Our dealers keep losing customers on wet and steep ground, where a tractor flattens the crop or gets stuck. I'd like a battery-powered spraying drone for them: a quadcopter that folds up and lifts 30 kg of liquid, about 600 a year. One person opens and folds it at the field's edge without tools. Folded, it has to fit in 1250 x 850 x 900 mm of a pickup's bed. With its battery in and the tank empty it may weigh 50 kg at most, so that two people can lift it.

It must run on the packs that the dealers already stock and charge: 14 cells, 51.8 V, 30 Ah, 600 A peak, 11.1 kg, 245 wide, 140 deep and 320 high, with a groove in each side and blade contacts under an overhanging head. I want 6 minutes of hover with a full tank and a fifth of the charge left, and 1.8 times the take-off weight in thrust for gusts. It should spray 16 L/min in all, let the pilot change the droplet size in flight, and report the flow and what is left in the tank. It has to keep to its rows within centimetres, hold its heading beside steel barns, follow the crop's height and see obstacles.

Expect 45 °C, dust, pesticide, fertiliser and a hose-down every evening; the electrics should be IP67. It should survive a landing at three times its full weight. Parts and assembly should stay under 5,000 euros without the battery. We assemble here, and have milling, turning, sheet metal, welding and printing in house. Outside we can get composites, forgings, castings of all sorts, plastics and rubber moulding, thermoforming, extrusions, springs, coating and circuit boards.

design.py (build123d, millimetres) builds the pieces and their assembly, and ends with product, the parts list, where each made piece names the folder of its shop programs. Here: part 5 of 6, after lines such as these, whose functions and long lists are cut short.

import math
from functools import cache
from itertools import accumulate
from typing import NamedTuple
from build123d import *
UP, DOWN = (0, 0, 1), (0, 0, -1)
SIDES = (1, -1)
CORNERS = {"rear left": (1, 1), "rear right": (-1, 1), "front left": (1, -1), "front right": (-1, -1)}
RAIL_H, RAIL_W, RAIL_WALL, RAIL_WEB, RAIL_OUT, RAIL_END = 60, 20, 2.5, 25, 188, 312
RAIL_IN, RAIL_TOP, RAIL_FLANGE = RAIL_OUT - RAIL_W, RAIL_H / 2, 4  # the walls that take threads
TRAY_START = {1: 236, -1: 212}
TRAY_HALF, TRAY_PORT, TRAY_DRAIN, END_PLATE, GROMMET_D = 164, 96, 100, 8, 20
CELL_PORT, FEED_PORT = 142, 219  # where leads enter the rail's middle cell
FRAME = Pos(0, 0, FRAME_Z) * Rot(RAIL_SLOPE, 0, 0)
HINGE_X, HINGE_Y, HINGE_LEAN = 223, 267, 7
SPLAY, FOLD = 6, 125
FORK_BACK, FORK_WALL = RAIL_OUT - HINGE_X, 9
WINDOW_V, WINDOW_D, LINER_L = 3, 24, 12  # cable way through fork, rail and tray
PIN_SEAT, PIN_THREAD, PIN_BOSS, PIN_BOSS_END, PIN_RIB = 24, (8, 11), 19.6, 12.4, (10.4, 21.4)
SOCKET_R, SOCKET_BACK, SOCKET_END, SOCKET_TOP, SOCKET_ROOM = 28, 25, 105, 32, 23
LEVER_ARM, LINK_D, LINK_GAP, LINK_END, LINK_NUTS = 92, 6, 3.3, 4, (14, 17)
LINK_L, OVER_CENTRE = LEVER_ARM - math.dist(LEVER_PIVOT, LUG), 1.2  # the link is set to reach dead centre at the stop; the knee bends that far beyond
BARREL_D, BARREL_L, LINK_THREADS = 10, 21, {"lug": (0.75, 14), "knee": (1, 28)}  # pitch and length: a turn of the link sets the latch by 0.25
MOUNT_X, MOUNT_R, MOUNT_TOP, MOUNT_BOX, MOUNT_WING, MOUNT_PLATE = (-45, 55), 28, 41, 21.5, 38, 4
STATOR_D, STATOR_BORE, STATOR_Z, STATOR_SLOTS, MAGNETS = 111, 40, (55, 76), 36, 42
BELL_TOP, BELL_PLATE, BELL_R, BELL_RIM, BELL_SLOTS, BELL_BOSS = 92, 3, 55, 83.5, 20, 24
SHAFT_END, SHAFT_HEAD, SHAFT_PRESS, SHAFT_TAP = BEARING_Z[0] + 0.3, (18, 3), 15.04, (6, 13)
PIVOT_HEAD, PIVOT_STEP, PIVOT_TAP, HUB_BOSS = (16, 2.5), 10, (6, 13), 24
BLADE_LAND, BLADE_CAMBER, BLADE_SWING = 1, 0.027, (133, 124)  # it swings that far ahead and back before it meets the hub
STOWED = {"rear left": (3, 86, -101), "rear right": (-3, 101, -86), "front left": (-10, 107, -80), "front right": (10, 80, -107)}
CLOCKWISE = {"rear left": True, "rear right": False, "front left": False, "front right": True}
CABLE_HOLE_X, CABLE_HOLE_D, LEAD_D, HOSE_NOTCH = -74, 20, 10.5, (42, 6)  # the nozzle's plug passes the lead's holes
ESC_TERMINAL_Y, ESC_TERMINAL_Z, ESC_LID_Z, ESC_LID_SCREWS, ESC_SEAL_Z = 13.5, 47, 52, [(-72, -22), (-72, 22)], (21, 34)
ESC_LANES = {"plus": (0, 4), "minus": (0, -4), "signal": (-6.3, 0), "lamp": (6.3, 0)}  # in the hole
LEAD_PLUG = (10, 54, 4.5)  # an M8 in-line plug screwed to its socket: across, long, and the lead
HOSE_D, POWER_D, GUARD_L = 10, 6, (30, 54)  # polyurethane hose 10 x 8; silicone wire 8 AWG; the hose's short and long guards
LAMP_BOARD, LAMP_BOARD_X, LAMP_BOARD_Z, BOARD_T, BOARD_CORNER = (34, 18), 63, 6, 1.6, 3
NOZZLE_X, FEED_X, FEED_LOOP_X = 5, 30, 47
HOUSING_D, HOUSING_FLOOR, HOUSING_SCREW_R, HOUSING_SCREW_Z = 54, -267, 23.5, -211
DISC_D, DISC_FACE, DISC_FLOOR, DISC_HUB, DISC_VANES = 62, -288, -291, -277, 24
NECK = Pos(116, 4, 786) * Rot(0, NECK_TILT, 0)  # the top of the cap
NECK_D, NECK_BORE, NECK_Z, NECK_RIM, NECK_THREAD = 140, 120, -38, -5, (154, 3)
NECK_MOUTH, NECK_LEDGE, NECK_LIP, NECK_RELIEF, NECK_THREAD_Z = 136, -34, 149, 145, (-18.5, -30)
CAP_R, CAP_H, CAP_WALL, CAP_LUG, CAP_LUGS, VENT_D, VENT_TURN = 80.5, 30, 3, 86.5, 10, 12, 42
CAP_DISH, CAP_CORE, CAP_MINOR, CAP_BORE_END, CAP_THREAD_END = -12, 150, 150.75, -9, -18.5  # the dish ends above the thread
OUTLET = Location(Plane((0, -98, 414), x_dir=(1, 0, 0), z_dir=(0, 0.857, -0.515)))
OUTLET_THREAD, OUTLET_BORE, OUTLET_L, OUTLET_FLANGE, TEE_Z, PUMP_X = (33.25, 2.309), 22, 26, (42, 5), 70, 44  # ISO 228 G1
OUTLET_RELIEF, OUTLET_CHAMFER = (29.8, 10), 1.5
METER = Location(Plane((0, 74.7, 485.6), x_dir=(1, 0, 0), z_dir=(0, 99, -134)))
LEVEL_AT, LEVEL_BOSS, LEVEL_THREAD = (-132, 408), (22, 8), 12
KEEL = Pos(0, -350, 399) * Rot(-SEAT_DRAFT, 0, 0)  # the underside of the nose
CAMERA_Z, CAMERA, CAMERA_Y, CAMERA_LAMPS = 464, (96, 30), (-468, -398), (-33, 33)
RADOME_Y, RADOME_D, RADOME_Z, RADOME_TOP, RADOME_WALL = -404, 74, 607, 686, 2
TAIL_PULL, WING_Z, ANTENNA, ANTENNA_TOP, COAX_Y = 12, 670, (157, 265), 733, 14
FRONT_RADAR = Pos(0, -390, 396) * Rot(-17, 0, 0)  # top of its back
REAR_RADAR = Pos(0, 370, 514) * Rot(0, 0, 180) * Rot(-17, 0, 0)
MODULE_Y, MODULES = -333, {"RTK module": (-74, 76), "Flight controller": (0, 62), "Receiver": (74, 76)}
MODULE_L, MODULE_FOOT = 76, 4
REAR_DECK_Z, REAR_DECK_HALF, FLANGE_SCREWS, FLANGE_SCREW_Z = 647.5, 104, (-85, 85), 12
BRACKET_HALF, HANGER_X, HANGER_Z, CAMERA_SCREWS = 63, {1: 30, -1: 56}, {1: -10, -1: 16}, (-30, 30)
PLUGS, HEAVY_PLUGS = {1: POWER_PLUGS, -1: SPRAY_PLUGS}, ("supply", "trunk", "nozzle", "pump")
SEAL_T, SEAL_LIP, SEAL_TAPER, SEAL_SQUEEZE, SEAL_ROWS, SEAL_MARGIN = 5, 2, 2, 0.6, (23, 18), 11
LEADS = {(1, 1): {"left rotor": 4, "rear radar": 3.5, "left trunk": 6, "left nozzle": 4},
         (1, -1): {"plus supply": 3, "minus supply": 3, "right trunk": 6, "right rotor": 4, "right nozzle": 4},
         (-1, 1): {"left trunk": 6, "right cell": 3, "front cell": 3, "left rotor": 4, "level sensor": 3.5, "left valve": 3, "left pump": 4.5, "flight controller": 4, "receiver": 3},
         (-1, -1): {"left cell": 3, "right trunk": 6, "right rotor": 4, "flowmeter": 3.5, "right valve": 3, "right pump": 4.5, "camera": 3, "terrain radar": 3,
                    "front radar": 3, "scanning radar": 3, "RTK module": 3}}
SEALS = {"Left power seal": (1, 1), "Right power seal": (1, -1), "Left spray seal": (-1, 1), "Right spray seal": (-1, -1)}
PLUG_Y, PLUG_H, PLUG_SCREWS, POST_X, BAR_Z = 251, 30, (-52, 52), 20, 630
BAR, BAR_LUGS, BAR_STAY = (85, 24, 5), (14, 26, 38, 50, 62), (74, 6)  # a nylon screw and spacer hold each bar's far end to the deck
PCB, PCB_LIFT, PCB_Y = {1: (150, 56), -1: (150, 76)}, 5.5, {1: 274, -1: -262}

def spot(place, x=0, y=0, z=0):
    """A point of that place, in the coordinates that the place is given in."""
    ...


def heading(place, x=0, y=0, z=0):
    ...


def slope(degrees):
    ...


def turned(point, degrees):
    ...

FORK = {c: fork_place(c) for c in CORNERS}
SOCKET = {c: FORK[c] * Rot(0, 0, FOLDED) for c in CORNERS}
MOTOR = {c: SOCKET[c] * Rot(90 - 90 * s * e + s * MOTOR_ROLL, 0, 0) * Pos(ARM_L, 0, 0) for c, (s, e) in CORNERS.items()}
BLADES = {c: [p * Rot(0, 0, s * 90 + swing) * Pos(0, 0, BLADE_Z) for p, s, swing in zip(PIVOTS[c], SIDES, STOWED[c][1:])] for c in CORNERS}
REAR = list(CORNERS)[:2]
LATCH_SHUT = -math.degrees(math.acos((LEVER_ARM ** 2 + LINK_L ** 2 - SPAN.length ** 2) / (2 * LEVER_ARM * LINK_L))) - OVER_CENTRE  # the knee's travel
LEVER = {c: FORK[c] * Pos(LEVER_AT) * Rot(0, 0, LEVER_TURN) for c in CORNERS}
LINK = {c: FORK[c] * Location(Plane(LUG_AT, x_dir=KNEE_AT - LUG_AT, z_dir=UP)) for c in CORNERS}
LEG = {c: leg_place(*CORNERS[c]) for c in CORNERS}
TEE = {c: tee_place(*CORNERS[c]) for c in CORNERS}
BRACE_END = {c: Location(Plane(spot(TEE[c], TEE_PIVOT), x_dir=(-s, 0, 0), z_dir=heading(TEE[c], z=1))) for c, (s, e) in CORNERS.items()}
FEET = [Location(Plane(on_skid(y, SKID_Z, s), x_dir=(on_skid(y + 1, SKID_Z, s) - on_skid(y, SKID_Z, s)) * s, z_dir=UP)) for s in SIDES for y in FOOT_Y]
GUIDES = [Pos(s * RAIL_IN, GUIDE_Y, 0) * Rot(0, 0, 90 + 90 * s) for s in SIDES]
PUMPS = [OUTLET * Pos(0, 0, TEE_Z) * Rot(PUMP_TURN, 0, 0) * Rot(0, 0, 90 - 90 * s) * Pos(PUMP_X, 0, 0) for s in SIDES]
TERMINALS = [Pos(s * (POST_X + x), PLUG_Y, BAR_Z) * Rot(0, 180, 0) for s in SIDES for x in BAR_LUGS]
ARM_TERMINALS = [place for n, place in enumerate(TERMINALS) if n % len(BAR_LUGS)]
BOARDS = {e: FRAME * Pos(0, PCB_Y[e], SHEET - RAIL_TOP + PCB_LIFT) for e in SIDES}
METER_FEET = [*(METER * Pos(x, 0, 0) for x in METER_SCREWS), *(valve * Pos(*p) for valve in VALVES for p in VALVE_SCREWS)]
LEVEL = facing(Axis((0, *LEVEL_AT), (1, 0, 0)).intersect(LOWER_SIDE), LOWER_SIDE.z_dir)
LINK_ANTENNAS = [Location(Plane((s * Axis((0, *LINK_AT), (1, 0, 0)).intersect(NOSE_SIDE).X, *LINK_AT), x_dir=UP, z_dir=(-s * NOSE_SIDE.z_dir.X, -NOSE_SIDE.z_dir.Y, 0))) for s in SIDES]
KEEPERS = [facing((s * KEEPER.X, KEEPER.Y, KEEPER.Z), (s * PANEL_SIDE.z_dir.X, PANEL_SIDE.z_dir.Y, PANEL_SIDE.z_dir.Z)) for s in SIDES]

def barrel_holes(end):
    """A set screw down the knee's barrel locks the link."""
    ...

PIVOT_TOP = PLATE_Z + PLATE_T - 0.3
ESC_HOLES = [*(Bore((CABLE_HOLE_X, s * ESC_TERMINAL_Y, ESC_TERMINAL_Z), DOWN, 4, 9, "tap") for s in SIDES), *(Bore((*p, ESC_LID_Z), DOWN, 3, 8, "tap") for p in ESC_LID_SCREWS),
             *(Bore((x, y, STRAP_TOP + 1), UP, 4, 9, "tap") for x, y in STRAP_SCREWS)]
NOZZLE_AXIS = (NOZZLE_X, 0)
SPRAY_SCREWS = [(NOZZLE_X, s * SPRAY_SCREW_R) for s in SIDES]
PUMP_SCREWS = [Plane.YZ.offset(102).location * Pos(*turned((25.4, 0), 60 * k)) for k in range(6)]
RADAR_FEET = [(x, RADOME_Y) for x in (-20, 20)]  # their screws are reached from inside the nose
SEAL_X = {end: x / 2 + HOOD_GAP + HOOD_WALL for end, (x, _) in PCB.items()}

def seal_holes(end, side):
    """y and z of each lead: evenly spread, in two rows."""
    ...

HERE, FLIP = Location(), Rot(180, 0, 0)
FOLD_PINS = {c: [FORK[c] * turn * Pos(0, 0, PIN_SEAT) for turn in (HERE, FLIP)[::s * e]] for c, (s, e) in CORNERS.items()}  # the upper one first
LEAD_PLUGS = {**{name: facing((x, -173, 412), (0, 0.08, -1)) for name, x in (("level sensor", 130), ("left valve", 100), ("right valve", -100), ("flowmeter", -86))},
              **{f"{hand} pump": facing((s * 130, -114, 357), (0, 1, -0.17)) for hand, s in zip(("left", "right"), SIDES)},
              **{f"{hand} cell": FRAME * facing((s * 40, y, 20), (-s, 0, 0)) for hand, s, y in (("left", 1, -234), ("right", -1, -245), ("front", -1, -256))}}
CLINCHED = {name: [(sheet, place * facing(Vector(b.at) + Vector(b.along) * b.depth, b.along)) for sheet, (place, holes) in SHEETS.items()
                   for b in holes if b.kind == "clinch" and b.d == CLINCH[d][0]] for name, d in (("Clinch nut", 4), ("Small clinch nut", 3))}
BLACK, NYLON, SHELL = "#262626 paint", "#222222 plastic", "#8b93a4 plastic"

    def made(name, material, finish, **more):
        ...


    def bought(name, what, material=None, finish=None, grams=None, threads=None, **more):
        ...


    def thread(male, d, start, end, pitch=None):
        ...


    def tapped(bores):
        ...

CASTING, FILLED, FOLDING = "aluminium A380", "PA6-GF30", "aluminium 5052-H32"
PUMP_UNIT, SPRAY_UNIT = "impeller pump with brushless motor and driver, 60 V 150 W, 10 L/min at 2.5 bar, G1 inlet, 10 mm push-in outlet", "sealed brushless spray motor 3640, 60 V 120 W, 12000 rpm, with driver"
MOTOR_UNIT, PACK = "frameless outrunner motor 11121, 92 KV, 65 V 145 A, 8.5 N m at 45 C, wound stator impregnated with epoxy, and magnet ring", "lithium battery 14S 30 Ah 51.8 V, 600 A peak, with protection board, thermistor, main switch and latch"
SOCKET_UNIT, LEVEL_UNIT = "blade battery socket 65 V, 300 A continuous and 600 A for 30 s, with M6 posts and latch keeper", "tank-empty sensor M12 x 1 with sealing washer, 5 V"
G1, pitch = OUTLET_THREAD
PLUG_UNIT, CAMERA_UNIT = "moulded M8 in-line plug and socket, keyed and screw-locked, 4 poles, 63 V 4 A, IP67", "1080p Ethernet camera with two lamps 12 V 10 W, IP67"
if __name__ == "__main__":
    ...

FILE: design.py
    pieces = {name: piece for entry in [
        made("Left rail", "aluminium 6061-T6", "black anodised"), made("Right rail", "aluminium 6061-T6", "black anodised"),
        made("Rear tray", FOLDING, BLACK), made("Front tray", FOLDING, BLACK), made("Rear end plate", FOLDING, BLACK), made("Front end plate", FOLDING, BLACK),
        made("Hinge fork", CASTING, BLACK), made("Arm socket", CASTING, BLACK), made("Latch lever", CASTING, BLACK),
        made("Latch link", "stainless steel 304", "stainless steel", threads=[thread(True, LINK_D, (x, 0, 0), (x + way * length, 0, 0), step)
                                                                             for (step, length), x, way in zip(LINK_THREADS.values(), (-LINK_END, LINK_L + LINK_END), SIDES)]),
        *(made(f"{end.capitalize()} barrel", "alloy steel 42CrMo4", "zinc steel", threads=tapped(barrel_holes(end))) for end in LINK_THREADS),
        made("Lever catch", "stainless spring steel 301", "stainless steel", flexible=True),
        made("Arm clip", FILLED, NYLON), made("Clip pad", "rubber EPDM", "black rubber"),
        made("Motor mount", "aluminium 6061-T6", "black anodised"), made("Motor base", CASTING, BLACK), made("Motor bell", CASTING, BLACK),
        made("Outer spacer", "aluminium 6061-T6", "aluminium"), made("Inner spacer", "aluminium 6061-T6", "aluminium"),
        made("Rotor shaft", "stainless steel 303", "stainless steel", threads=[thread(False, SHAFT_TAP[0], (0, 0, SHAFT_END), (0, 0, SHAFT_END + SHAFT_TAP[1]))]),
        made("Propeller hub", CASTING, BLACK), made("Clamp plate", "aluminium 7075-T6", "black anodised"), made("Blade tang", "aluminium 7075-T6", "black anodised"),
        made("Blade pin", "alloy steel 42CrMo4", "nickel", threads=[thread(False, PIVOT_TAP[0], (0, 0, PIVOT_TOP), (0, 0, PIVOT_TOP - PIVOT_TAP[1]))]),
        *(made(f"{hand} {part}", FILLED, "#3c3c3c plastic") for hand in ("Clockwise", "Anticlockwise") for part in ("blade", "blade core")),  # PA66 with 30% of carbon fibre, which the shop lacks
        made("Mount cap", "TPU", NYLON), made("Controller strap", FILLED, NYLON), made("Lamp lens", "PC", "clear"), made("Lamp board", "FR4", "white"),
        made("Nozzle bracket", FILLED, NYLON), made("Nozzle stalk", FILLED, NYLON), made("Nozzle housing", FILLED, NYLON), made("Disc shroud", FILLED, NYLON),
        made("Spray disc", "acetal (POM)", NYLON), made("Feed dish", FILLED, NYLON),
        *(made(f"{c.capitalize()} leg socket", CASTING, BLACK) for c in CORNERS),
        made("Skid", "aluminium 6061-T6", "#2c2c2c paint"), made("Foot", "TPU", "black rubber"), made("Tee clamp", FILLED, NYLON), made("Brace end", FILLED, NYLON),
        made("Rear brace", "aluminium 6061-T6", "#2c2c2c paint"), made("Front brace", "aluminium 6061-T6", "#2c2c2c paint"),
        made("Tank", "HDPE", "#e4e6e8 plastic"), made("Meter boss", "HDPE", "#e4e6e8 plastic"), made("Keeper cup", "HDPE", "#e4e6e8 plastic"),
        made("Sensor boss", "HDPE", "#e4e6e8 plastic", threads=[thread(False, LEVEL_THREAD, (0, 0, LEVEL_BOSS[1]), (0, 0, 0))]),
        made("Neck ring", "HDPE", "#e4e6e8 plastic", threads=[thread(True, NECK_THREAD[0], *((0, 0, z) for z in NECK_THREAD_Z), NECK_THREAD[1])]),
        made("Filler cap", "PP", NYLON, threads=[thread(False, NECK_THREAD[0], (0, 0, -CAP_H), (0, 0, CAP_THREAD_END), NECK_THREAD[1])]),
        made("Outlet spigot", "HDPE", "#e4e6e8 plastic", threads=[thread(True, G1, (0, 0, OUTLET_L), (0, 0, OUTLET_RELIEF[1]), pitch)]),
        made("Cap gasket", "foam", "black rubber"), made("Vent plug", "rubber EPDM", "black rubber"),
        made("Battery guide", FILLED, NYLON), made("Rear deck", FOLDING, "black anodised"), made("Front deck", "aluminium 6061-T6", "black anodised"), made("Bus bar", "copper", BLACK),
        made("Power board", "FR4", "green"), made("Spray board", "FR4", "green"),
        *(made(f"{name} hood", "PC-ABS V0", NYLON) | made(f"{name} hood gasket", "foam", "black rubber") for name in ("Power", "Spray")),
        *(made(name, "rubber EPDM", "black rubber") for name in SEALS),
        made("Nose bracket", FOLDING, "black anodised"), made("Front radar bracket", FOLDING, "black anodised"), made("Rear radar bracket", FOLDING, "black anodised"),
        made("Nose cover", "ASA", SHELL), made("Rear cover", "ASA", SHELL), made("Radome base", "ASA", SHELL), made("Radome", "ASA", SHELL), made("Antenna housing", "ASA", SHELL),
        *(bought(f"{hand} arm tube", f"roll-wrapped carbon fibre tube 50 x 47 x 749, cut and drilled, {hand.lower()} hand", "carbon fibre", "#202020 plastic", 265) for hand in ("Left", "Right")),
        bought("Stop pad", "self-adhesive polyurethane bumper 18 x 7.5 x 3, 90 Shore A", "TPU", "black rubber", 0.5, flexible=True),
        bought("Hose guard", "corrugated conduit 12 x 15.5, 30 long", "PP", "white plastic", 1.2), bought("Long hose guard", "corrugated conduit 12 x 15.5, 54 long", "PP", "white plastic", 2.2),
        bought("Fork dowel", "hollow dowel sleeve 10 s6 x 6.5 x 23 for an M6 screw, ground and chamfered, stainless", "stainless steel 304", "stainless steel", 8.2),
        bought("Stator", MOTOR_UNIT, "copper on silicon steel", "copper", 820), bought("Magnet ring", MOTOR_UNIT, "steel with NdFeB magnets", "#262626 paint", 305),
        bought("Bearing outer ring", "BEARING 6002"), bought("Bearing inner ring", "BEARING 6002"),
        bought("Shaft washer", "wide washer ISO 7093 M6, 6.4 x 18 x 1.6", "stainless steel 304", "stainless steel", 2.8),
        bought("Blade screw", "flanged button screw ISO 7380-2 M6 x 10 with locking patch", "stainless steel 304", "stainless steel", 4.2, [thread(True, PIVOT_TAP[0], (0, 0, 0), (0, 0, -10))]),
        bought("Speed controller", "potted FOC speed controller 65 V 145 A, CAN, IP67, with M4 power terminals and a keyed signal socket in a well", "aluminium", BLACK, 380, tapped(ESC_HOLES)),
        bought("Controller lid", "terminal cover of the speed controller, with its gasket", "PA6-GF30 V0", NYLON, 5),
        bought("Controller seal", "split cable grommet for a 20 mm hole, for leads of 6, 6, 4 and 2 mm", "rubber EPDM", "black rubber", 4),
        bought("Controller lug", "crimp lug M4, 10 mm2, 90 degrees, with sealing sleeve", "copper", "tin", 3),
        bought("Spray motor", SPRAY_UNIT, "aluminium", "black anodised", 95, [thread(False, 3, (*p, HOUSING_FLOOR), (*p, HOUSING_FLOOR + 6)) for p in SPRAY_SCREWS]),
        bought("Spray motor rotor", SPRAY_UNIT, "stainless steel", "stainless steel", 45, [thread(False, 3, (*NOZZLE_AXIS, DISC_HUB - 8), (*NOZZLE_AXIS, DISC_HUB - 0.5))]),
        bought("Hose union", "straight push-in union 10 mm, with tube clip", "PP", NYLON, 12), bought("Spout ring", "ORING 7x1.5", "rubber FKM", "black rubber"),
        bought("Solenoid valve", "direct-acting solenoid valve, normally closed, 12 V 5 W, 0 to 3 bar, 6.5 mm orifice, FKM seals, 10 mm push-in, IP67", "PP", NYLON, 85),
        bought("Vent valve", "umbrella check valve 30 mm, opens at 5 mbar", "rubber FKM", "black rubber", 1.3),
        bought("Outlet tee", "union tee G1 with EPDM seals and line strainer", "PP", NYLON, 130, [thread(False, G1, (0, 0, OUTLET_L - 16), (0, 0, OUTLET_L), pitch),
                                                                              *(thread(False, G1, (s * (PUMP_X - 1), 0, TEE_Z), (s * (PUMP_X - 15), 0, TEE_Z), pitch) for s in SIDES)]),
        bought("Pump", PUMP_UNIT, "PP-GF30", NYLON, 290, [thread(True, G1, (-15, 0, 0), (-1, 0, 0), pitch), *(thread(False, 3, p.position, spot(p, z=-7)) for p in PUMP_SCREWS)]),
        bought("Pump impeller", PUMP_UNIT, "PPS", NYLON, 70), bought("Pump screw", PUMP_UNIT, "stainless steel 304", "stainless steel", 0.8, [thread(True, 3, (0, 0, 0), (0, 0, -6))]),
        bought("Flowmeter", "two-channel electromagnetic flowmeter 5 V, 0.5 to 12 L/min, 10 mm push-in", "PP", NYLON, 150),
        bought("Level sensor", LEVEL_UNIT, "PP", NYLON, 18, [thread(True, LEVEL_THREAD, (0, 0, 0), (0, 0, -8))]),
        bought("Suction elbow", "silicone suction elbow 23 x 17, 90 degrees, cut aslant", "silicone", "clear", 15, flexible=True),
        bought("Filler strainer", "basket strainer 120 mm, 50 mesh", "PP", "white plastic", 45),
        bought("Load cell", "button load cell 50 kg, 5 V, IP67", "aluminium", "black anodised", 55),
        bought("Battery", PACK, "PC-ABS V0", "#a9a9ab plastic", 11060), bought("Battery handle", PACK, "rubber", "#3a3a3a rubber", 40),
        bought("Battery socket", SOCKET_UNIT, "PBT-GF30 V0", NYLON, 110),
        bought("Socket contact", SOCKET_UNIT, "copper", "gold", 55, [thread(False, 6, (0, 0, BAR_Z + BAR[2]), (0, 0, REAR_DECK_Z + 2))]),
        bought("Ring terminal", "crimp ring terminal M5, 10 mm2, with sealing sleeve", "copper", "tin", 3), bought("Feed terminal", "crimp ring terminal M5, 2.5 mm2, with sealing sleeve", "copper", "tin", 1.2),
        bought("Feed fuse", "sealed in-line fuse holder with a 20 A 80 V fuse, for 2.5 mm2", "PA6-GF30 V0", NYLON, 8),
        bought("Bar potting", "two-part polyurethane potting resin, UL 94 V0", "polyurethane resin", NYLON, 200),
        bought("Bar spacer", "nylon spacer 8 x 4.3 x 8", "pa6", "white plastic", 0.3),
        bought("Bar stay screw", "nylon cap screw M4 x 16", "pa6", "white plastic", 0.4, [thread(True, 4, (0, 0, 0), (0, 0, -16))]),
        bought("Nozzle plug", PLUG_UNIT, "TPU", NYLON, 9), bought("Lead plug", PLUG_UNIT, "TPU", NYLON, 9),
        bought("Hood washer", "nylon sealing washer 3.2 x 7 x 0.8", "pa6", "white plastic", 0.03),
        bought("Link antenna", "flat 2.4 GHz dipole antenna, adhesive, with coaxial lead", "FR4", NYLON, 4),
        bought("RTK module", "dual-antenna RTK receiver 12 V 2 W, IP67", "aluminium", "black anodised", 130),
        bought("Flight controller", "flight controller with inertial sensors, barometer and two CAN ports, 12 V 3 W, IP67", "aluminium", "black anodised", 120),
        bought("Receiver", "2.4 GHz control and video link with Ethernet and two antenna sockets, 12 V 6 W, IP67", "aluminium", "black anodised", 130),
        bought("Camera lamp", CAMERA_UNIT, "PC", "clear", 0.8), bought("Camera", CAMERA_UNIT, "PC-ABS", NYLON, 120, [thread(False, 4, (x, CAMERA_Y[1], CAMERA_Z), (x, CAMERA_Y[1] - 10, CAMERA_Z)) for x in CAMERA_SCREWS]),
        bought("Scanning radar", "360 degree radar 12 V 8 W", "PC-ABS", NYLON, 180, [thread(False, 3, (*p, RADOME_Z + 2), (*p, RADOME_Z + 10)) for p in RADAR_FEET]),
        bought("Obstacle radar", "77 GHz obstacle radar 12 V 3 W, IP67", "PBT", "#333333 plastic", 110), bought("Terrain radar", "24 GHz terrain radar 12 V 2 W, IP67", "PBT", NYLON, 60),
        bought("Antenna", "helical GNSS antenna with M4 stud", "PC", NYLON, 25, [thread(True, 4, (0, 0, 0), (0, 0, -10))]),
        bought("Board standoff", "STANDOFF M3x8"), bought("Clinch nut", "CLINCH M4"), bought("Small clinch nut", "CLINCH M3"),
        bought("Cable liner", "flanged nylon cable bush for a 24 mm hole, 12 long", "pa6", NYLON, 1.2),
        bought("Fold bush", "flanged composite bush 10 x 12 x 6, flange 18", "mild steel strip with sintered bronze and PTFE lining", "tin-plated steel", 2.7),
        bought("Fold pin", "precision shoulder screw 10 x 16, thread M8 x 11, class 12.9, zinc flake", "alloy steel 42CrMo4", "zinc steel", 23, [thread(True, PIN_THREAD[0], (0, 0, 0), (0, 0, -PIN_THREAD[1]))]),
        bought("Thrust washer", "acetal washer 10.2 x 20 x 1", "acetal (POM)", "black plastic", 0.3),
        bought("Blade bush", "knurled bronze bush 12 x 16 x 12", "phosphor bronze", "bronze", 9),
        bought("Lever pin", "precision shoulder screw 6 x 12, thread M5 x 6, stainless", "stainless steel 304", "stainless steel", 5.8, [thread(True, 5, (0, 0, 0), (0, 0, -6))]),
        bought("Blade washer", "acetal washer 12.2 x 25 x 1.5", "acetal (POM)", "black plastic", 0.8),
        bought("Blade spring", "Belleville spring DIN 2093 C 25 x 12.2 x 0.7, 1.6 free, 570 N as fitted", "stainless spring steel", "blackened steel", 2.1, flexible=True),
        bought("Grommet", "rubber grommet for a 20 mm hole, 16 bore, 2.5 mm panel", "rubber", "black rubber", 1.4, flexible=True),
        bought("Lens insert", "INSERT M3x4"), bought("Link nut", "ISO4035 M6", "stainless steel 304", "stainless steel"), bought("Lock nut", "ISO10511 M4"),
        bought("Keeper screw", "ISO7380 M6x35", "stainless steel 304", "blackened steel"),
        # Screws that have no lock nut are fitted with medium threadlocker where they go into metal.
        *(bought(f"{name} screw", size, "stainless steel 304", "stainless steel") for size, names in {
            "ISO4026 M4x6": ["Link"], "ISO4762 M3x8": ["Lid"], "ISO7380 M4x5": ["Mount peg"], "ISO7380 M4x6": ["Socket peg"], "ISO10642 M6x40": ["Fork"], "ISO10642 M3x8": ["Lens"], "ISO10642 M3x25": ["Radar"], "ISO4762 M4x8": ["Bracket"], "ISO4762 M4x12": ["Motor", "Hub"],
            "ISO4762 M4x14": ["Mount"], "ISO4762 M4x16": ["Leg clamp", "Strap"], "ISO4762 M5x16": ["Socket"], "ISO7380 M3x8": ["Module", "Scanning radar"], "ISO4762 M3x40": ["Board"],
            "ISO7380 M3x12": ["Disc", "Spray motor"], "ISO7380 M4x8": ["Catch", "Clip", "Cell", "Guide", "Rear deck", "Cover", "Front deck", "Hanger", "Lug"], "ISO7380 M4x10": ["Camera", "Battery socket"],
            "ISO7380 M4x12": ["Keel"], "ISO7380 M4x16": ["Foot"], "ISO7380 M4x22": ["Tee"], "ISO7380 M4x35": ["Brace"], "ISO7380 M4x40": ["Stalk"], "ISO7380 M5x6": ["Terminal"],
            "ISO7380 M5x10": ["Leg"], "ISO7380 M6x12": ["Bar", "Shaft"], "TAPPING 2.9x13": ["Housing"], "TAPPING 2.9x9.5": ["Meter"]}.items() for name in names),
    ] for name, piece in entry.items()}

    def of(piece, k=0, count=1, after=0):
        """The k-th set of that many copies."""
        return [f"{piece}-{after + k * count + n + 1}" for n in range(count)]

    def sets(k, counts):
        return [name for piece, count in counts.items() for name in of(piece, k, count)]

    def blades(k, corner):
        """Skin, core, tang and bush of each of a rotor's two blades."""
        hand = "Clockwise blade" if CLOCKWISE[corner] else "Anticlockwise blade"
        return list(zip(of(hand, corner not in REAR, 2), of(f"{hand} core", corner not in REAR, 2), of("Blade tang", k, 2), of("Blade bush", k, 2)))

    def arm_tube(corner):
        return f"{corner.split()[1].capitalize()} arm tube-{1 + (corner not in REAR)}"

    def hinge(name, on, place, **more):
        return {"name": name, "type": "hinge", "on": on, "moves": name, "at": list(place.position), "axis": list(heading(place, z=1)), **more}

    def put(names, way=UP, travel=60, place=HERE):
        return {"put": [names] if isinstance(names, str) else names, "from": list(heading(place, *way)), "travel": travel}

    def group(name, first, *steps):
        return {"group": name, "steps": [{"put": [first] if isinstance(first, str) else first}, *steps]}

    LEFT, RIGHT, BACK, AHEAD = (1, 0, 0), (-1, 0, 0), (0, 1, 0), (0, -1, 0)
    ARM = {"Arm socket": 1, "Socket screw": 2, "Socket peg screw": 2, "Stop pad": 2, "Lever catch": 1, "Catch screw": 1, "Fold pin": 2, "Thrust washer": 2,
           "Motor mount": 1, "Mount screw": 3, "Mount peg screw": 2, "Mount cap": 1, "Motor base": 1,
           "Motor screw": 4, "Bearing outer ring": 2, "Outer spacer": 1, "Stator": 1, "Speed controller": 1, "Controller strap": 1, "Strap screw": 4,
           "Controller seal": 1, "Controller lug": 2, "Lug screw": 2, "Controller lid": 1, "Lid screw": 2, "Lamp lens": 1, "Lamp board": 1, "Lens insert": 2, "Lens screw": 2}
    NOZZLE = {"Nozzle bracket": 1, "Bracket screw": 4, "Nozzle stalk": 1, "Stalk screw": 1, "Nozzle housing": 1, "Housing screw": 4, "Spray motor": 1,
              "Disc shroud": 1, "Feed dish": 1, "Nozzle plug": 1, "Spray motor screw": 2, "Spout ring": 1, "Hose union": 1, "Hose guard": 1}
    TURNING = {"Magnet ring": 1, "Motor bell": 1, "Rotor shaft": 1, "Shaft washer": 1, "Shaft screw": 1, "Bearing inner ring": 2, "Inner spacer": 1, "Propeller hub": 1, "Hub screw": 4,
               "Blade pin": 2, "Blade washer": 4, "Clamp plate": 1, "Blade spring": 2, "Blade screw": 2}
    BRACE_NUTS, FOOT_NUTS, STALK_NUTS, ANTENNA_NUTS = 12, 16, 20, 22  # lock nuts before those of each kind
    bodies, joins, joints, stops, loops, bends, drives = {"frame": ["Left rail-1"]}, [], [], [], [], [], []
    opened = {f"{c} arm": FOLD - 2 for c in CORNERS}  # the blades are free from here, where the pads are about to touch
    # The rear arms open first, as their nozzles cross the way of the front ones. The latch's knee leads: it alone turns one way from folded to locked.
    unfolding = [{"move": {f"{end} {side} latch": LATCH_SHUT for side in ("left", "right")}, "seconds": 1.3} for end in ("rear", "front")]
    spread = {f"{c} blade {n + 1}": -STOWED[c][n + 1] for c in CORNERS for n in range(2)}

    for k, (c, (side, end)) in enumerate(CORNERS.items()):
        arm, rotor, lever, link, n = f"{c} arm", f"{c} rotor", f"{c} lever", f"{c} latch", k + 1
        tube, skid, tray = arm_tube(c), f"Skid-{k % 2 + 1}", "Rear tray-1" if end > 0 else "Front tray-1"
        bodies |= {arm: [tube, *sets(k, ARM)], rotor: sets(k, TURNING), lever: sets(k, {"Latch lever": 1, "Lever pin": 2}),
                   link: sets(k, {"Latch link": 1, "Lug barrel": 1, "Knee barrel": 1, "Link nut": 2, "Link screw": 1})}
        joints += [hinge(arm, "frame", FORK[c], range=[0, FOLD], holds_by=[f"Clip pad-{n}", tube]), hinge(lever, "frame", LEVER[c]),
                   hinge(link, lever, LEVER[c] * Pos(LEVER_ARM, 0, 0), range=[LATCH_SHUT, 0], holds_by=[f"Lever catch-{n}", f"Latch lever-{n}"]),
                   hinge(rotor, arm, MOTOR[c] * Pos(0, 0, BELL_TOP), after=opened | {name: angle for name, angle in spread.items() if name.startswith(c)})]
        for b, (blade, core, tang, bush) in enumerate(blades(k, c)):
            name = f"{c} blade {b + 1}"
            bodies[name] = [blade, core, tang, bush]
            joins += [[tang, bush, "press"], [core, tang, "overmould"], [core, bush, "overmould"], [blade, core, "overmould"], [blade, tang, "overmould"], [blade, bush, "overmould"],
                      [of("Blade pin", k, 2)[b], f"Propeller hub-{n}", "press"]]
            joints.append(hinge(name, rotor, BLADES[c][b], range=sorted((0, spread[name] + math.copysign(BLADE_SWING[(spread[name] > 0) == CLOCKWISE[c]], spread[name]))), after=opened, holds_by=[of("Blade washer", k, 4)[2 * b + 1], blade]))
        loops.append({"between": [link, arm], "at": list(LINK[c].position), "axis": list(heading(FORK[c], z=1))})
        stops += [{"joint": arm, "at": 0, "between": [tube, f"Clip pad-{n}"]}, {"joint": arm, "at": FOLD, "between": [f"Arm socket-{n}", f"Hinge fork-{n}"]},
                  {"joint": link, "at": LATCH_SHUT, "between": [f"Latch lever-{n}", tube]}]
        bends.append([f"Lever catch-{n}", f"Latch lever-{n}"])
        drives.append({"joint": rotor, "by": [f"Stator-{n}", f"Magnet ring-{n}"], "rated": 8.5, "peak": 15, "speed": 24000})
        end_plate = f"{c.split()[0].capitalize()} end plate-{k % 2 + 1}"
        joins += [[end_plate, tray, "weld"], [f"Grommet-{n}", tray, "snap"], [f"Grommet-{n + 4}", f"{c.split()[1].capitalize()} rail-1", "snap"],
                  *([bush, f"Hinge fork-{n}", "press"] for bush in of("Fold bush", k, 2)),
                  *([liner, wall, "press"] for liner, wall in zip(of("Cable liner", k, 2), (f"Hinge fork-{n}", end_plate))), [f"Clip pad-{n}", f"Arm clip-{n}", "glue"],
                  *([dowel, f"{c.split()[1].capitalize()} rail-1", "press"] for dowel in of("Fork dowel", k, 4)), [f"Controller seal-{n}", f"Speed controller-{n}", "press"],
                  *([pad, f"Arm socket-{n}", "glue"] for pad in of("Stop pad", k, 2)), [f"Mount cap-{n}", f"Motor mount-{n}", "press"],
                  *([f"{piece}-{n}", tube, "clamp"] for piece in ("Arm socket", "Motor mount", "Controller strap")),
                  *([bearing, f"Motor base-{n}", "press"] for bearing in of("Bearing outer ring", k, 2)),
                  [f"Stator-{n}", f"Motor base-{n}", "glue"], [f"Magnet ring-{n}", f"Motor bell-{n}", "glue"], [f"Rotor shaft-{n}", f"Motor bell-{n}", "press"],
                  [f"Lamp board-{n}", f"Lamp lens-{n}", "glue"], *([insert, f"Lamp lens-{n}", "press"] for insert in of("Lens insert", k, 2)),
                  [f"{c.capitalize()} leg socket-1", skid, "clamp"], [f"Tee clamp-{n}", skid, "clamp"],
                  [f"Foot-{n}", f"Skid-{k // 2 + 1}", "clamp"]]

    for k, c in enumerate(REAR):
        n, side = k + 1, c.split()[1]
        disc, impeller = f"{side} disc", f"{side} impeller"
        bodies[f"{c} arm"] += sets(k, NOZZLE) + of("Lock nut", k, after=STALK_NUTS)
        bodies |= {disc: sets(k, {"Spray motor rotor": 1, "Spray disc": 1, "Disc screw": 1}), impeller: of("Pump impeller", k)}
        joints += [hinge(disc, f"{c} arm", MOTOR[c] * Pos(NOZZLE_X, 0, HOUSING_FLOOR)), hinge(impeller, "frame", PUMPS[k] * Pos(50, 0, 0) * Rot(0, 90, 0))]
        drives += [{"joint": disc, "by": [f"Spray motor-{n}", f"Spray motor rotor-{n}"], "rated": 0.09, "peak": 0.2, "speed": 72000},
                   {"joint": impeller, "by": [f"Pump-{n}", f"Pump impeller-{n}"], "rated": 0.16, "peak": 0.3, "speed": 54000}]
        joins += [[f"Hose union-{n}", f"Nozzle stalk-{n}", "clamp"], [f"Feed dish-{n}", f"Disc shroud-{n}", "weld"],
                  [f"Keeper cup-{n}", "Tank-1", "weld"], [f"Link antenna-{n}", "Nose cover-1", "glue"], ["Battery-1", f"Battery guide-{n}", "rests"],
                  [f"Antenna housing-{n}", "Rear cover-1", "glue"],
                  *([standoff, f"{('Rear', 'Front')[k]} tray-1", "press"] for standoff in of("Board standoff", k, 4))]
    joins += [["Neck ring-1", "Tank-1", "weld"], ["Outlet spigot-1", "Tank-1", "weld"], ["Sensor boss-1", "Tank-1", "weld"], ["Suction elbow-1", "Outlet spigot-1", "press"],
              ["Cap gasket-1", "Filler cap-1", "snap"], ["Vent plug-1", "Filler cap-1", "snap"], ["Vent valve-1", "Vent plug-1", "press"], ["Filler strainer-1", "Neck ring-1", "rests"],
              *(["Tank-1", cell, "rests"] for cell in of("Load cell", 0, 3)), ["Radome base-1", "Nose cover-1", "glue"], ["Radome-1", "Scanning radar-1", "glue"],
              *([boss, "Tank-1", "weld"] for boss in of("Meter boss", 0, len(METER_FEET))), ["Bar potting-1", "Rear deck-1", "glue"],
              ["Power hood gasket-1", "Rear tray-1", "glue"], ["Spray hood gasket-1", "Front tray-1", "glue"],
              *([f"{name}-{n + 1}", f"{sheet}-1", "press"] for name, nuts in CLINCHED.items() for n, (sheet, _) in enumerate(nuts))]

    # Order of assembly

    def clinch_steps(into):
        return [put(f"{name}-{n + 1}", UP, 12, place) for name, nuts in CLINCHED.items() for n, (sheet, place) in enumerate(nuts) if sheet == into]

    def gear_steps(k):
        """One skid with its feet, tees and sockets."""
        steps = [{"put": [name], "along": f"Skid-{k + 1}"} for name in of("Foot", k, 2)]
        for f in (2 * k, 2 * k + 1):
            steps += [put(of("Foot screw", f), AHEAD, 30, FEET[f]), put(of("Lock nut", f, after=FOOT_NUTS), BACK, 20, FEET[f])]
        for n in (k, k + 2):
            c = list(CORNERS)[n]
            steps += [put(f"Tee clamp-{n + 1}", UP, 320, LEG[c]), put(f"{c.capitalize()} leg socket-1", UP, 90, LEG[c]),
                      put(of("Leg clamp screw", n, 2), (math.prod(CORNERS[c]), 0, 0), 30, LEG[c])]
        return [group(f"gear {k + 1}", f"Skid-{k + 1}", *steps)]

    def brace_steps(k, name):
        pair = list(enumerate(CORNERS))[2 * k:2 * k + 2]
        ends = [step for n, c in pair for step in (put(of("Brace end", n), RIGHT, 50, BRACE_END[c]), put(of("Brace screw", n), UP, 45, BRACE_END[c]),
                                                   put(of("Lock nut", n, after=BRACE_NUTS), DOWN, 20, BRACE_END[c]))]
        down = heading(LEG[pair[0][1]], z=-1) + heading(LEG[pair[1][1]], z=-1)
        screws = [step for n, c in pair for step in (put(of("Tee screw", n, 3), UP, 35, TEE[c]), put(of("Lock nut", n, 3), DOWN, 20, TEE[c]))]
        return [group(name, f"{name.capitalize()}-1", *ends), put(f"@{name}", tuple(down), 50), *screws]

    def nozzle_steps(k, c):
        at, n = MOTOR[c], k + 1
        chamber = group(f"{c} chamber", f"Disc shroud-{n}", put(f"Feed dish-{n}", DOWN, 30, at))
        return [group(f"{c} nozzle", f"Nozzle housing-{n}", put([f"Spray motor-{n}", f"Spray motor rotor-{n}"], UP, 80, at), put(f"Spout ring-{n}", DOWN, 20, at), chamber,
                      put(f"@{c} chamber", DOWN, 30, at), put(of("Spray motor screw", k, 2), DOWN, 30, at), put(f"Spray disc-{n}", DOWN, 25, at), put(f"Disc screw-{n}", DOWN, 20, at),
                      put(f"Nozzle stalk-{n}", UP, 30, at), put(of("Housing screw", k, 4), UP, 40, at), put(f"Hose union-{n}", UP, 110, at)),
                put(f"Nozzle bracket-{n}", DOWN, 30, at), put(of("Bracket screw", k, 4), DOWN, 50, at), put(f"Nozzle plug-{n}", DOWN, 50, at), put(f"@{c} nozzle", DOWN, 130, at),
                put(f"Stalk screw-{n}", AHEAD, 50, at), put(of("Lock nut", k, after=STALK_NUTS), BACK, 20, at), put(f"Hose guard-{n}", LEFT, 40, at)]

    def blade_steps(k, c):
        """The inner blade first. Each is offered from the side, dropped on its pin and swung in."""
        at, (side, end), steps = MOTOR[c], CORNERS[c], []
        for (blade, core, tang, bush), place in sorted(zip(blades(k, c), BLADES[c]), key=lambda pair: abs(pair[1].position.X)):
            swing = {"at": list(place.position), "axis": list(heading(at, z=1)), "angle": -20 * side * end}
            steps += [group(bush.lower(), bush, put(tang, UP, 20, at), put(core, UP, 20, at), put(blade, UP, 20, at)),
                      {"put": [f"@{bush.lower()}"], "turn": swing, "path": [list(heading(at, z=1) * 25), list(heading(at, y=side * end) * 160)]}]
        return steps

    def arm_steps(k, c):
        at, root, n = MOTOR[c], SOCKET[c], k + 1
        (low, high), washers = zip(of("Bearing outer ring", k, 2), of("Bearing inner ring", k, 2)), of("Blade washer", k, 4)
        bell = group(f"{c} bell", f"Motor bell-{n}", put(f"Rotor shaft-{n}", UP, 70, at), put(f"Magnet ring-{n}", DOWN, 60, at))
        motor = group(f"{c} motor", f"Motor base-{n}", put(list(high), DOWN, 45, at), put([f"Outer spacer-{n}", f"Inner spacer-{n}"], DOWN, 35, at), put(list(low), DOWN, 20, at),
                      put(f"Stator-{n}", UP, 40, at), bell, put(f"@{c} bell", UP, 60, at), put(f"Shaft washer-{n}", DOWN, 15, at), put(f"Shaft screw-{n}", DOWN, 20, at))
        propeller = [group(f"{c} hub", f"Propeller hub-{n}", put(of("Blade pin", k, 2), DOWN, 40, at)), put(f"@{c} hub", UP, 30, at), put(of("Hub screw", k, 4), UP, 30, at), put(washers[::2], UP, 25, at),
                     *blade_steps(k, c), put(washers[1::2], UP, 20, at),
                     put(of("Blade spring", k, 2), UP, 20, at), put(f"Clamp plate-{n}", UP, 20, at), put(of("Blade screw", k, 2), UP, 40, at)]
        # The frame's leads and the hose are drawn through the tube as the arm is offered up; the lugs come out in the controller's well.
        wiring = [put(f"Controller seal-{n}", UP, 40, at), put(of("Controller lug", k, 2), UP, 25, at), put(of("Lug screw", k, 2), UP, 25, at),
                  put(f"Controller lid-{n}", UP, 15, at), put(of("Lid screw", k, 2), UP, 20, at)]
        link = group(f"{c} link", f"Latch link-{n}", *(put(nut, LEFT, 30, LINK[c]) for nut in reversed(of("Link nut", k, 2))))
        latch = group(f"{c} latch", f"Latch lever-{n}", put(f"Knee barrel-{n}", UP, 30, FORK[c]), link, put(f"@{c} link", RIGHT, 25, LINK[c]))
        lamp = group(f"{c} lamp", f"Lamp lens-{n}", *(put(insert, (0, s, 0), 10, at) for insert, s in zip(of("Lens insert", k, 2), SIDES)), put(f"Lamp board-{n}", RIGHT, 35, at))
        arm = group(f"{c} arm", arm_tube(c), put(f"Arm socket-{n}", RIGHT, 80, root),
                    *(put(screw, (0, 0, s), 15, root) for screw, s in zip(of("Socket peg screw", k, 2), SIDES)), put(of("Stop pad", k, 2), BACK, 15, root), put(of("Socket screw", k, 2), UP, 45, root),
                    put(f"Lever catch-{n}", BACK, 40, root), put(f"Catch screw-{n}", UP, 40, root),
                    put(f"Motor mount-{n}", LEFT, 110, at), put(of("Mount peg screw", k, 2), UP, 30, at), put(f"Mount cap-{n}", LEFT, 15, at), put(of("Mount screw", k, 3), AHEAD, 40, at),
                    put(f"Speed controller-{n}", UP, 40, at), put(f"Controller strap-{n}", DOWN, 60, at), put(of("Strap screw", k, 4), DOWN, 55, at),
                    motor, put(f"@{c} motor", UP, 30, at), put(of("Motor screw", k, 4), DOWN, 90, at), lamp, put(f"@{c} lamp", LEFT, 30, at),
                    *(put(screw, (0, s, 0), 20, at) for screw, s in zip(of("Lens screw", k, 2), SIDES)), *(nozzle_steps(k, c) if c in REAR else []))
        pins = [put(pin, UP, 35, place) for pin, place in zip(of("Fold pin", k, 2), FOLD_PINS[c])]
        return [arm, put(f"@{c} arm", LEFT, 160, FORK[c]), put(of("Thrust washer", k, 2), LEFT, 60, FORK[c]), *pins,
                put(f"Lug barrel-{n}", UP, 45, FORK[c]), latch, put(f"@{c} latch", LEFT, 45, LINK[c]),
                *(put(pin, (0, 0, s), 35, FORK[c]) for pin, s in zip(of("Lever pin", k, 2), SIDES)), put(f"Link screw-{n}", UP, 20, FORK[c]), *wiring, *propeller]

    order = [group(f"{end.lower()} tray", f"{end} tray-1", put(of("Board standoff", k, 4), DOWN, 15, FRAME), *clinch_steps(f"{end} tray"),
                   put(of(f"{end} end plate", 0, 2), UP, 70, FRAME), put(of("Grommet", k, 2), DOWN, 15, FRAME))
             for k, end in enumerate(("Rear", "Front"))] + [{"put": ["@rear tray"]}]
    for k in range(2):
        order += [*gear_steps(k), put(f"@gear {k + 1}", DOWN, 30, FRAME), put(of("Leg screw", k, 4), UP, 20, FRAME)]
    order += [put("@front tray", UP, 30, FRAME), put(of("Leg screw", 1, 8), UP, 20, FRAME), *brace_steps(0, "rear brace"), *brace_steps(1, "front brace"),
              put("Left rail-1", LEFT, 30), put("Right rail-1", RIGHT, 30), put(["Grommet-5", "Grommet-7"], RIGHT, 15), put(["Grommet-6", "Grommet-8"], LEFT, 15)]
    for k, c in enumerate(CORNERS):
        fork = FORK[c]
        order += [put(of("Fork dowel", k, 4), LEFT, 30, fork), put(f"Hinge fork-{k + 1}", LEFT, 30, fork), *(put(bush, (0, 0, s), 20, fork) for bush, s in zip(of("Fold bush", k, 2), SIDES)),
                  put(of("Fork screw", k, 4), LEFT, 120, fork), *(put(liner, (s, 0, 0), 20, fork) for liner, s in zip(of("Cable liner", k, 2), SIDES)),
                  put(f"Arm clip-{k + 1}", LEFT, 30, fork), put(of("Clip screw", k, 4), LEFT, 100, fork), put(f"Clip pad-{k + 1}", LEFT, 60, fork)]
    # The loom is laid and plugged into both boards, with its seals in place, before the hoods are shut.
    order += [put(["Power hood gasket-1", "Spray hood gasket-1"], UP, 70, FRAME), put(["Power board-1", "Spray board-1"], UP, 70, FRAME),
              put([f"{name}-1" for name in SEALS], UP, 70, FRAME), put(["Power hood-1", "Spray hood-1"], UP, 70, FRAME),
              put(of("Hood washer", 0, 8), UP, 50, FRAME), put(of("Board screw", 0, 8), UP, 70, FRAME), put(of("Lead plug", 2, 3), UP, 30, FRAME), put("Feed fuse-1", UP, 30),
              group("front deck", "Front deck-1", *clinch_steps("Front deck")), put("@front deck", UP, 20, FRAME),
              put(of("Front deck screw", 0, 4), UP, 30, FRAME), put(of("Load cell", 0, 3), UP, 20, FRAME), put(of("Cell screw", 0, 6), UP, 50, FRAME),
              put([f"{name}-1" for name in MODULES], UP, 20, FRAME), put(of("Module screw", 0, 6), UP, 40, FRAME),

              *(step for k in range(2) for step in (put(of("Battery guide", k), LEFT, 30, GUIDES[k]), put(of("Guide screw", k, 4), LEFT, 70, GUIDES[k]))),
              group("deck", "Rear deck-1", *clinch_steps("Rear deck"), put(["Battery socket-1", *of("Socket contact", 0, 2)], UP, 40), put(of("Battery socket screw", 0, 2), UP, 50), put(of("Bar spacer", 0, 2), DOWN, 80), put(of("Bus bar", 0, 2), DOWN, 80),
                    put(of("Bar screw", 0, 2), DOWN, 80), put(of("Bar stay screw", 0, 2), DOWN, 80),
                    put([*of("Ring terminal", 0, len(ARM_TERMINALS)), *of("Feed terminal", 0, 2)], DOWN, 80), put(of("Terminal screw", 0, len(TERMINALS)), DOWN, 80),
                    {"put": ["Bar potting-1"], "in_place": "poured"}),
              put("@deck", UP, 60, FRAME), put(of("Rear deck screw", 0, 4)[::2], AHEAD, 20, FRAME), put(of("Rear deck screw", 0, 4)[1::2], BACK, 20, FRAME),
              put("Rear radar bracket-1", BACK, 20, FRAME), put(of("Hanger screw", 0, 2), BACK, 20, FRAME),
              put("Obstacle radar-2", AHEAD, 20, REAR_RADAR), put(of("Radar screw", 1, 2), AHEAD, 35, REAR_RADAR),
              group("camera", "Nose bracket-1", *clinch_steps("Nose bracket"), put(["Camera-1", *of("Camera lamp", 0, 2)], AHEAD, 20), put(of("Camera screw", 0, 2), BACK, 20)),
              put("@camera", AHEAD, 20, FRAME), put(of("Hanger screw", 1, 2), AHEAD, 180, FRAME),
              group("tank", "Tank-1", put("Neck ring-1", UP, 20, NECK), put("Outlet spigot-1", UP, 80, OUTLET), put(of("Meter boss", 0, len(METER_FEET)), UP, 20, METER),
                    *(put(of("Keeper cup", k), UP, 20, KEEPERS[k]) for k in range(2)), put("Sensor boss-1", UP, 20, LEVEL), put("Level sensor-1", UP, 65, LEVEL),
                    {"put": ["Suction elbow-1"], "in_place": "threaded"},
                    put(["Flowmeter-1", *of("Solenoid valve", 0, 2)], UP, 30, METER), put(of("Meter screw", 0, len(METER_FEET)), UP, 30, METER), put("Outlet tee-1", UP, 60, OUTLET),
                    *(put(sets(k, {"Pump": 1, "Pump impeller": 1, "Pump screw": len(PUMP_SCREWS)}), LEFT, 30, PUMPS[k]) for k in range(2)), put("Filler strainer-1", UP, 110, NECK),
                    group("cap", "Filler cap-1", put("Cap gasket-1", DOWN, 40, NECK), put("Vent plug-1", UP, 40, NECK), put("Vent valve-1", DOWN, 40, NECK)), put("@cap", UP, 40, NECK)),
              put("@tank", UP, 380), *(put(of("Keeper screw", k), (s, 0, 0), 40) for k, s in enumerate(SIDES)),
              put([*of("Lead plug", 0, 6), *of("Hose guard", 1, 2), *of("Long hose guard", 0, 2)], DOWN, 70),
              group("radome", "Radome base-1", put("Scanning radar-1", UP, 20), put(of("Scanning radar screw", 0, 2), DOWN, 70), put("Radome-1", UP, 90)),
              group("nose", "Nose cover-1", put("@radome", UP, 40), *(put(of("Link antenna", k), UP, 20, LINK_ANTENNAS[k]) for k in range(2))), put("@nose", AHEAD, 340),
              put(["Front radar bracket-1", "Terrain radar-1"], DOWN, 20, KEEL), put(of("Keel screw", 0, 4), DOWN, 30, KEEL),
              put("Obstacle radar-1", AHEAD, 20, FRONT_RADAR), put(of("Radar screw", 0, 2), AHEAD, 35, FRONT_RADAR),
              group("tail", "Rear cover-1", put(of("Antenna", 0, 2), UP, 30), put(of("Lock nut", 0, 2, ANTENNA_NUTS), DOWN, 20), put(of("Antenna housing", 0, 2), UP, 80)),
              put("@tail", (0, slope(TAIL_PULL), 1), 200), put(of("Cover screw", 0, 2), UP, 50)]
    for k, c in enumerate(CORNERS):
        order += arm_steps(k, c)
    order.append(put(["Battery-1", "Battery handle-1"], UP, 340))

    def via(place, x, y, z, way=None, body="frame"):
        return [body, list(spot(place, x, y, z)), *([list(heading(place, *way))] if way else [])]

    def cable(d, colour, *through):
        return {"d": d, "finish": "#ececec plastic" if colour == "white" else f"{colour} rubber", "through": list(through)}

    def reverse(points):
        return [[body, at, [-u for u in way]] for body, at, way in reversed(points)]

    def through_plug(place, length=LEAD_PLUG[1], body="frame"):
        return [via(place, 0, 0, s * length / 2, UP, body) for s in (-1, 1)]

    def off_board(end, name, dx=0):
        """From its plug on the board, along under the hood's roof and out through its hole in a lead seal."""
        side = next(s for s in SIDES if name in LEADS[end, s])
        (x, y), (v, z) = next(at for plug, at in PLUGS[end].items() if name.endswith(plug)), seal_holes(end, side)[name]
        board, inner, far = BOARDS[end], side * SEAL_X[end], SEAL_X[end] - side * x
        if name.endswith(HEAVY_PLUGS):  # the cores leave the tall plugs sideways
            start = [via(board, x + dx, y, SEAL_ROWS[1], (side * (far ** 2 - (v - y) ** 2), 2 * far * (v - y), (far ** 2 + (v - y) ** 2) * (z - SEAL_ROWS[1]) / 12))]
        else:
            start = [via(board, x, y, BOARD_T + 5, UP), *([via(board, x + side * 18, y + (v - y) * 12 / far, SEAL_ROWS[0], (side, (v - y) / far, 0))] if far > 45 else [])]
        return [*start, via(board, inner, v, z, (side, 0, 0)), via(board, inner + side * SEAL_T, v, z, (side, 0, 0))]

    def over_hood(end, name, dx=0):
        """Off the hood's roof, and round into its seal."""
        *inside, (_, at, way) = off_board(end, name, dx)
        x, y, z = spot(BOARDS[end].inverse(), *at)
        return [via(BOARDS[end], x, y, z + 20, (x, 0, 0)), via(BOARDS[end], x + math.copysign(10, x), y, z + 10, DOWN), *reverse([*inside, ["frame", at, way]])]

    def over_hinge(c, lane, from_tray=True):
        """Through the window of tray, rail and fork, and across the fold's axis between its two pins."""
        (v, w), (y, z) = LANES[lane]
        window = [via(FORK[c], FORK_BACK - RAIL_W - END_PLATE, WINDOW_V + v, w, LEFT)] if from_tray else []
        return [*window, via(FORK[c], FORK_BACK + FORK_WALL - 2, WINDOW_V + v, w, LEFT), via(SOCKET[c], 28, y, z, LEFT, f"{c} arm"), via(SOCKET[c], SOCKET_END, y, z, LEFT, f"{c} arm")]

    def to_controller(c, lane):
        """Along the tube and up through the controller's seal, to a lug or to the signal socket in its well."""
        (dx, y), arm, top = ESC_LANES[lane], f"{c} arm", ESC_TERMINAL_Z - (11 if lane in ("plus", "minus") else 4)
        return [via(MOTOR[c], CABLE_HOLE_X + dx - 150, 2.2 * y, -4, LEFT, arm), via(MOTOR[c], CABLE_HOLE_X + dx - 24, 2.2 * y, -3, LEFT, arm),
                *(via(MOTOR[c], CABLE_HOLE_X + dx, y, z, UP, arm) for z in (ESC_SEAL_Z[0], top))]

    def along_rail(side, lane):
        """Over the tray's edge, in at the rail's rear port and forward through its middle cell."""
        (dy, dz), (dx, z) = RAIL_LANES[lane]
        x = side * (RAIL_IN + RAIL_W / 2 + dx)
        return [via(FRAME, side * (132 + 2 * dy), TRAY_START[1] + 2, 40 + dz, (side * 0.3, -0.8, -0.5)), via(FRAME, side * (RAIL_IN + 1), FEED_PORT + dy, dz, (side * 0.87, -0.45, -0.1)),
                via(FRAME, x + side * 1.5, FEED_PORT + dy - 15, dz, AHEAD), via(FRAME, x + side, CELL_PORT, z, AHEAD), via(FRAME, x, 18 - HINGE_Y, z, AHEAD)]

    def out_of_tray(end, name, dx, dy):
        """From the hood down through the grommet in the tray's floor."""
        side = next(s for s in SIDES if name in LEADS[end, s])
        aside = dy - seal_holes(end, side)[name][0]
        return [*off_board(end, name), via(FRAME, side * TRAY_PORT + dx, PCB_Y[end] + dy, -RAIL_TOP, (-side * 0.3, aside / 50, -1))]

    def down_the_tank(name):
        """Back under the front tray, and down through its plug in front of the tank."""
        return [via(HERE, (LEAD_PLUGS[name].position.X + math.copysign(TRAY_PORT, LEAD_PLUGS[name].position.X)) / 2, -216, 456, BACK), *through_plug(LEAD_PLUGS[name])]

    def under_the_tank(x):
        return [via(HERE, x, -136, 361, (0, 1, 0.2)), via(HERE, x, -70, 396, (0, 0.94, 0.36)), via(HERE, x, -8, 418, (0, 0.85, 0.5))]

    def to_module(name, dx, x, y=-272):
        """Up through the deck's window at x."""
        return [via(FRAME, x, y, RAIL_TOP, UP), via(FRAME, MODULES[name][0] + dx, MODULE_Y + MODULE_L / 2 - 10, 44, AHEAD)]

    def from_receiver(dx):
        return via(FRAME, MODULES["Receiver"][0] + dx, MODULE_Y - MODULE_L / 2 + 10, 45, AHEAD)

    # Supply rails
    #   Four speed controllers, 145 A peak each, on a pair of 8 AWG wires from lug to lug; each drives its motor by three phase leads and feeds its lamp with 12 V.
    #   Power board, 20 A in-line fuse: two spray motors (2.5 A each, fused) and, by the trunk, the spray board with two pumps (3 A each, fused).
    #   The trunk is two 300 V cables from board to board, which end in one 12-pole plug with 600 V 5 A contacts: on the left 4 x 1 mm2 for the pumps,
    #   3.4 A a core; on the right 8 x 0.34 mm2 for both 12 V rails and both CAN buses.
    # 12 V, 1.6 A for the avionics alone (11 W): converter with its own fuse on the power board. Flight controller, RTK module and receiver.
    # 12 V, 3.3 A for the accessories (37 W): converter on the spray board. Camera, four radars and two solenoid valves, each behind its own resettable fuse.
    #   A MOSFET on the spray board switches each valve. Both are opened before the pumps start: the tank's head then drives the air out through
    #   the nozzles and floods the pumps, which lie under the tank with their outlets on top. Without current they shut, so nothing drips or siphons.
    # 5 V and 3.3 V, made from the accessories' 12 V: flowmeter and level sensor behind resettable fuses, three load cells and the spray board's controller.
    # No plug fits a socket of another pin-out: JST GH with 2 (camera), 3 (rotor bus), 4 (12 V and CAN), 5 (load cells) or 6 pins (flight controller);
    #   JST ZE with 2 (valves), 3 (level sensor) or 4 (flowmeter); Micro-Fit for the drives and the trunk.
    # One CAN bus joins the flight controller to the speed controllers only; a second serves the spray board, pumps, discs, radars, RTK module and receiver.
    # Ethernet takes the camera's video to the receiver, which has two antennas in the nose.
    # There is no stop button: disarming stops all drives, and the battery's switch cuts the supply.
    # Each lane: its place in the fork's window, and in the tube. The hose bends at a radius of 35 when folded and the power leads at 30.
    # Their way changes by 10 at the most as the arm opens: they lie loose in the tube, and slide.
    LANES = {"plus": ((-1.5, 7), (3, 8.5)), "minus": ((-1.5, -7), (3, -8.5)), "signal": ((3.5, 8.2), (9, 9)), "nozzle": ((3.5, -8.2), (9, -9)), "hose": ((5.5, 0), (7, 0))}
    # In the rails: the place in the rear grommet, and in the middle cell.
    RAIL_LANES = {"upper": ((-1.2, 3.6), (-3, 2)), "lower": ((-1.2, -3.6), (-3, -6)), "trunk": ((3.8, 0), (3.5, -2)), "antenna": ((3.5, 5.2), (4.5, 4))}
    cables = []
    for k, (c, (side, end)) in enumerate(CORNERS.items()):
        arm, at, hand = f"{c} arm", MOTOR[c], c.split()[1]
        for pole, (lane, colour) in enumerate((("plus", "red"), ("minus", "black"))):
            s = SIDES[pole]
            lug = TERMINALS[len(BAR_LUGS) * pole + 1 + 2 * (end < 0) + (s == side)]
            start = [via(lug, 0, y, 3.5, BACK) for y in (20, 22)]
            if end > 0:
                way = [via(HERE, lug.position.X + side * 19, 293, 626 - 6 * pole, (side, 0, 0)), *([via(HERE, side * 84, 293, 626 - 6 * pole, (side, 0, 0))] if s != side else []), *over_hinge(c, lane)]
            else:
                way = [via(HERE, lug.position.X + side * 19, 292 - pole, 631 + 6 * pole, (side, 0, 0)),
                       *([via(HERE, side * 96, 292 - pole, 631 + 6 * pole, (side, 0, 0))] if s != side else []), via(HERE, side * 120, 268, 634 + 4 * pole, (side * 0.2, -1, 0)),
                       *along_rail(side, "lower" if s == side else "upper"), *over_hinge(c, lane, False)]
            cables.append(cable(POWER_D, colour, *start, *way, *to_controller(c, lane)))
        cables.append(cable(4, "black", *off_board(end, f"{hand} rotor"), *over_hinge(c, "signal"), *to_controller(c, "signal")))
        cables += [cable(POWER_D, "black", *(via(at, *turned((51, 0), angle), z, UP, arm) for z in (MOUNT_TOP, STATOR_Z[0] - 3))) for angle in (160, 180, 200)]
        x = CABLE_HOLE_X + ESC_LANES["lamp"][0]
        cables.append(cable(2, "black", *(via(at, x, 0, z, DOWN, arm) for z in (ESC_TERMINAL_Z - 4, ESC_SEAL_Z[0])), via(at, x + 14, 0, 13, (1, 0, 0.2), arm),
                            via(at, 0, 0, 18, LEFT, arm), via(at, LAMP_BOARD_X, 0, LAMP_BOARD_Z + 5, LEFT, arm)))
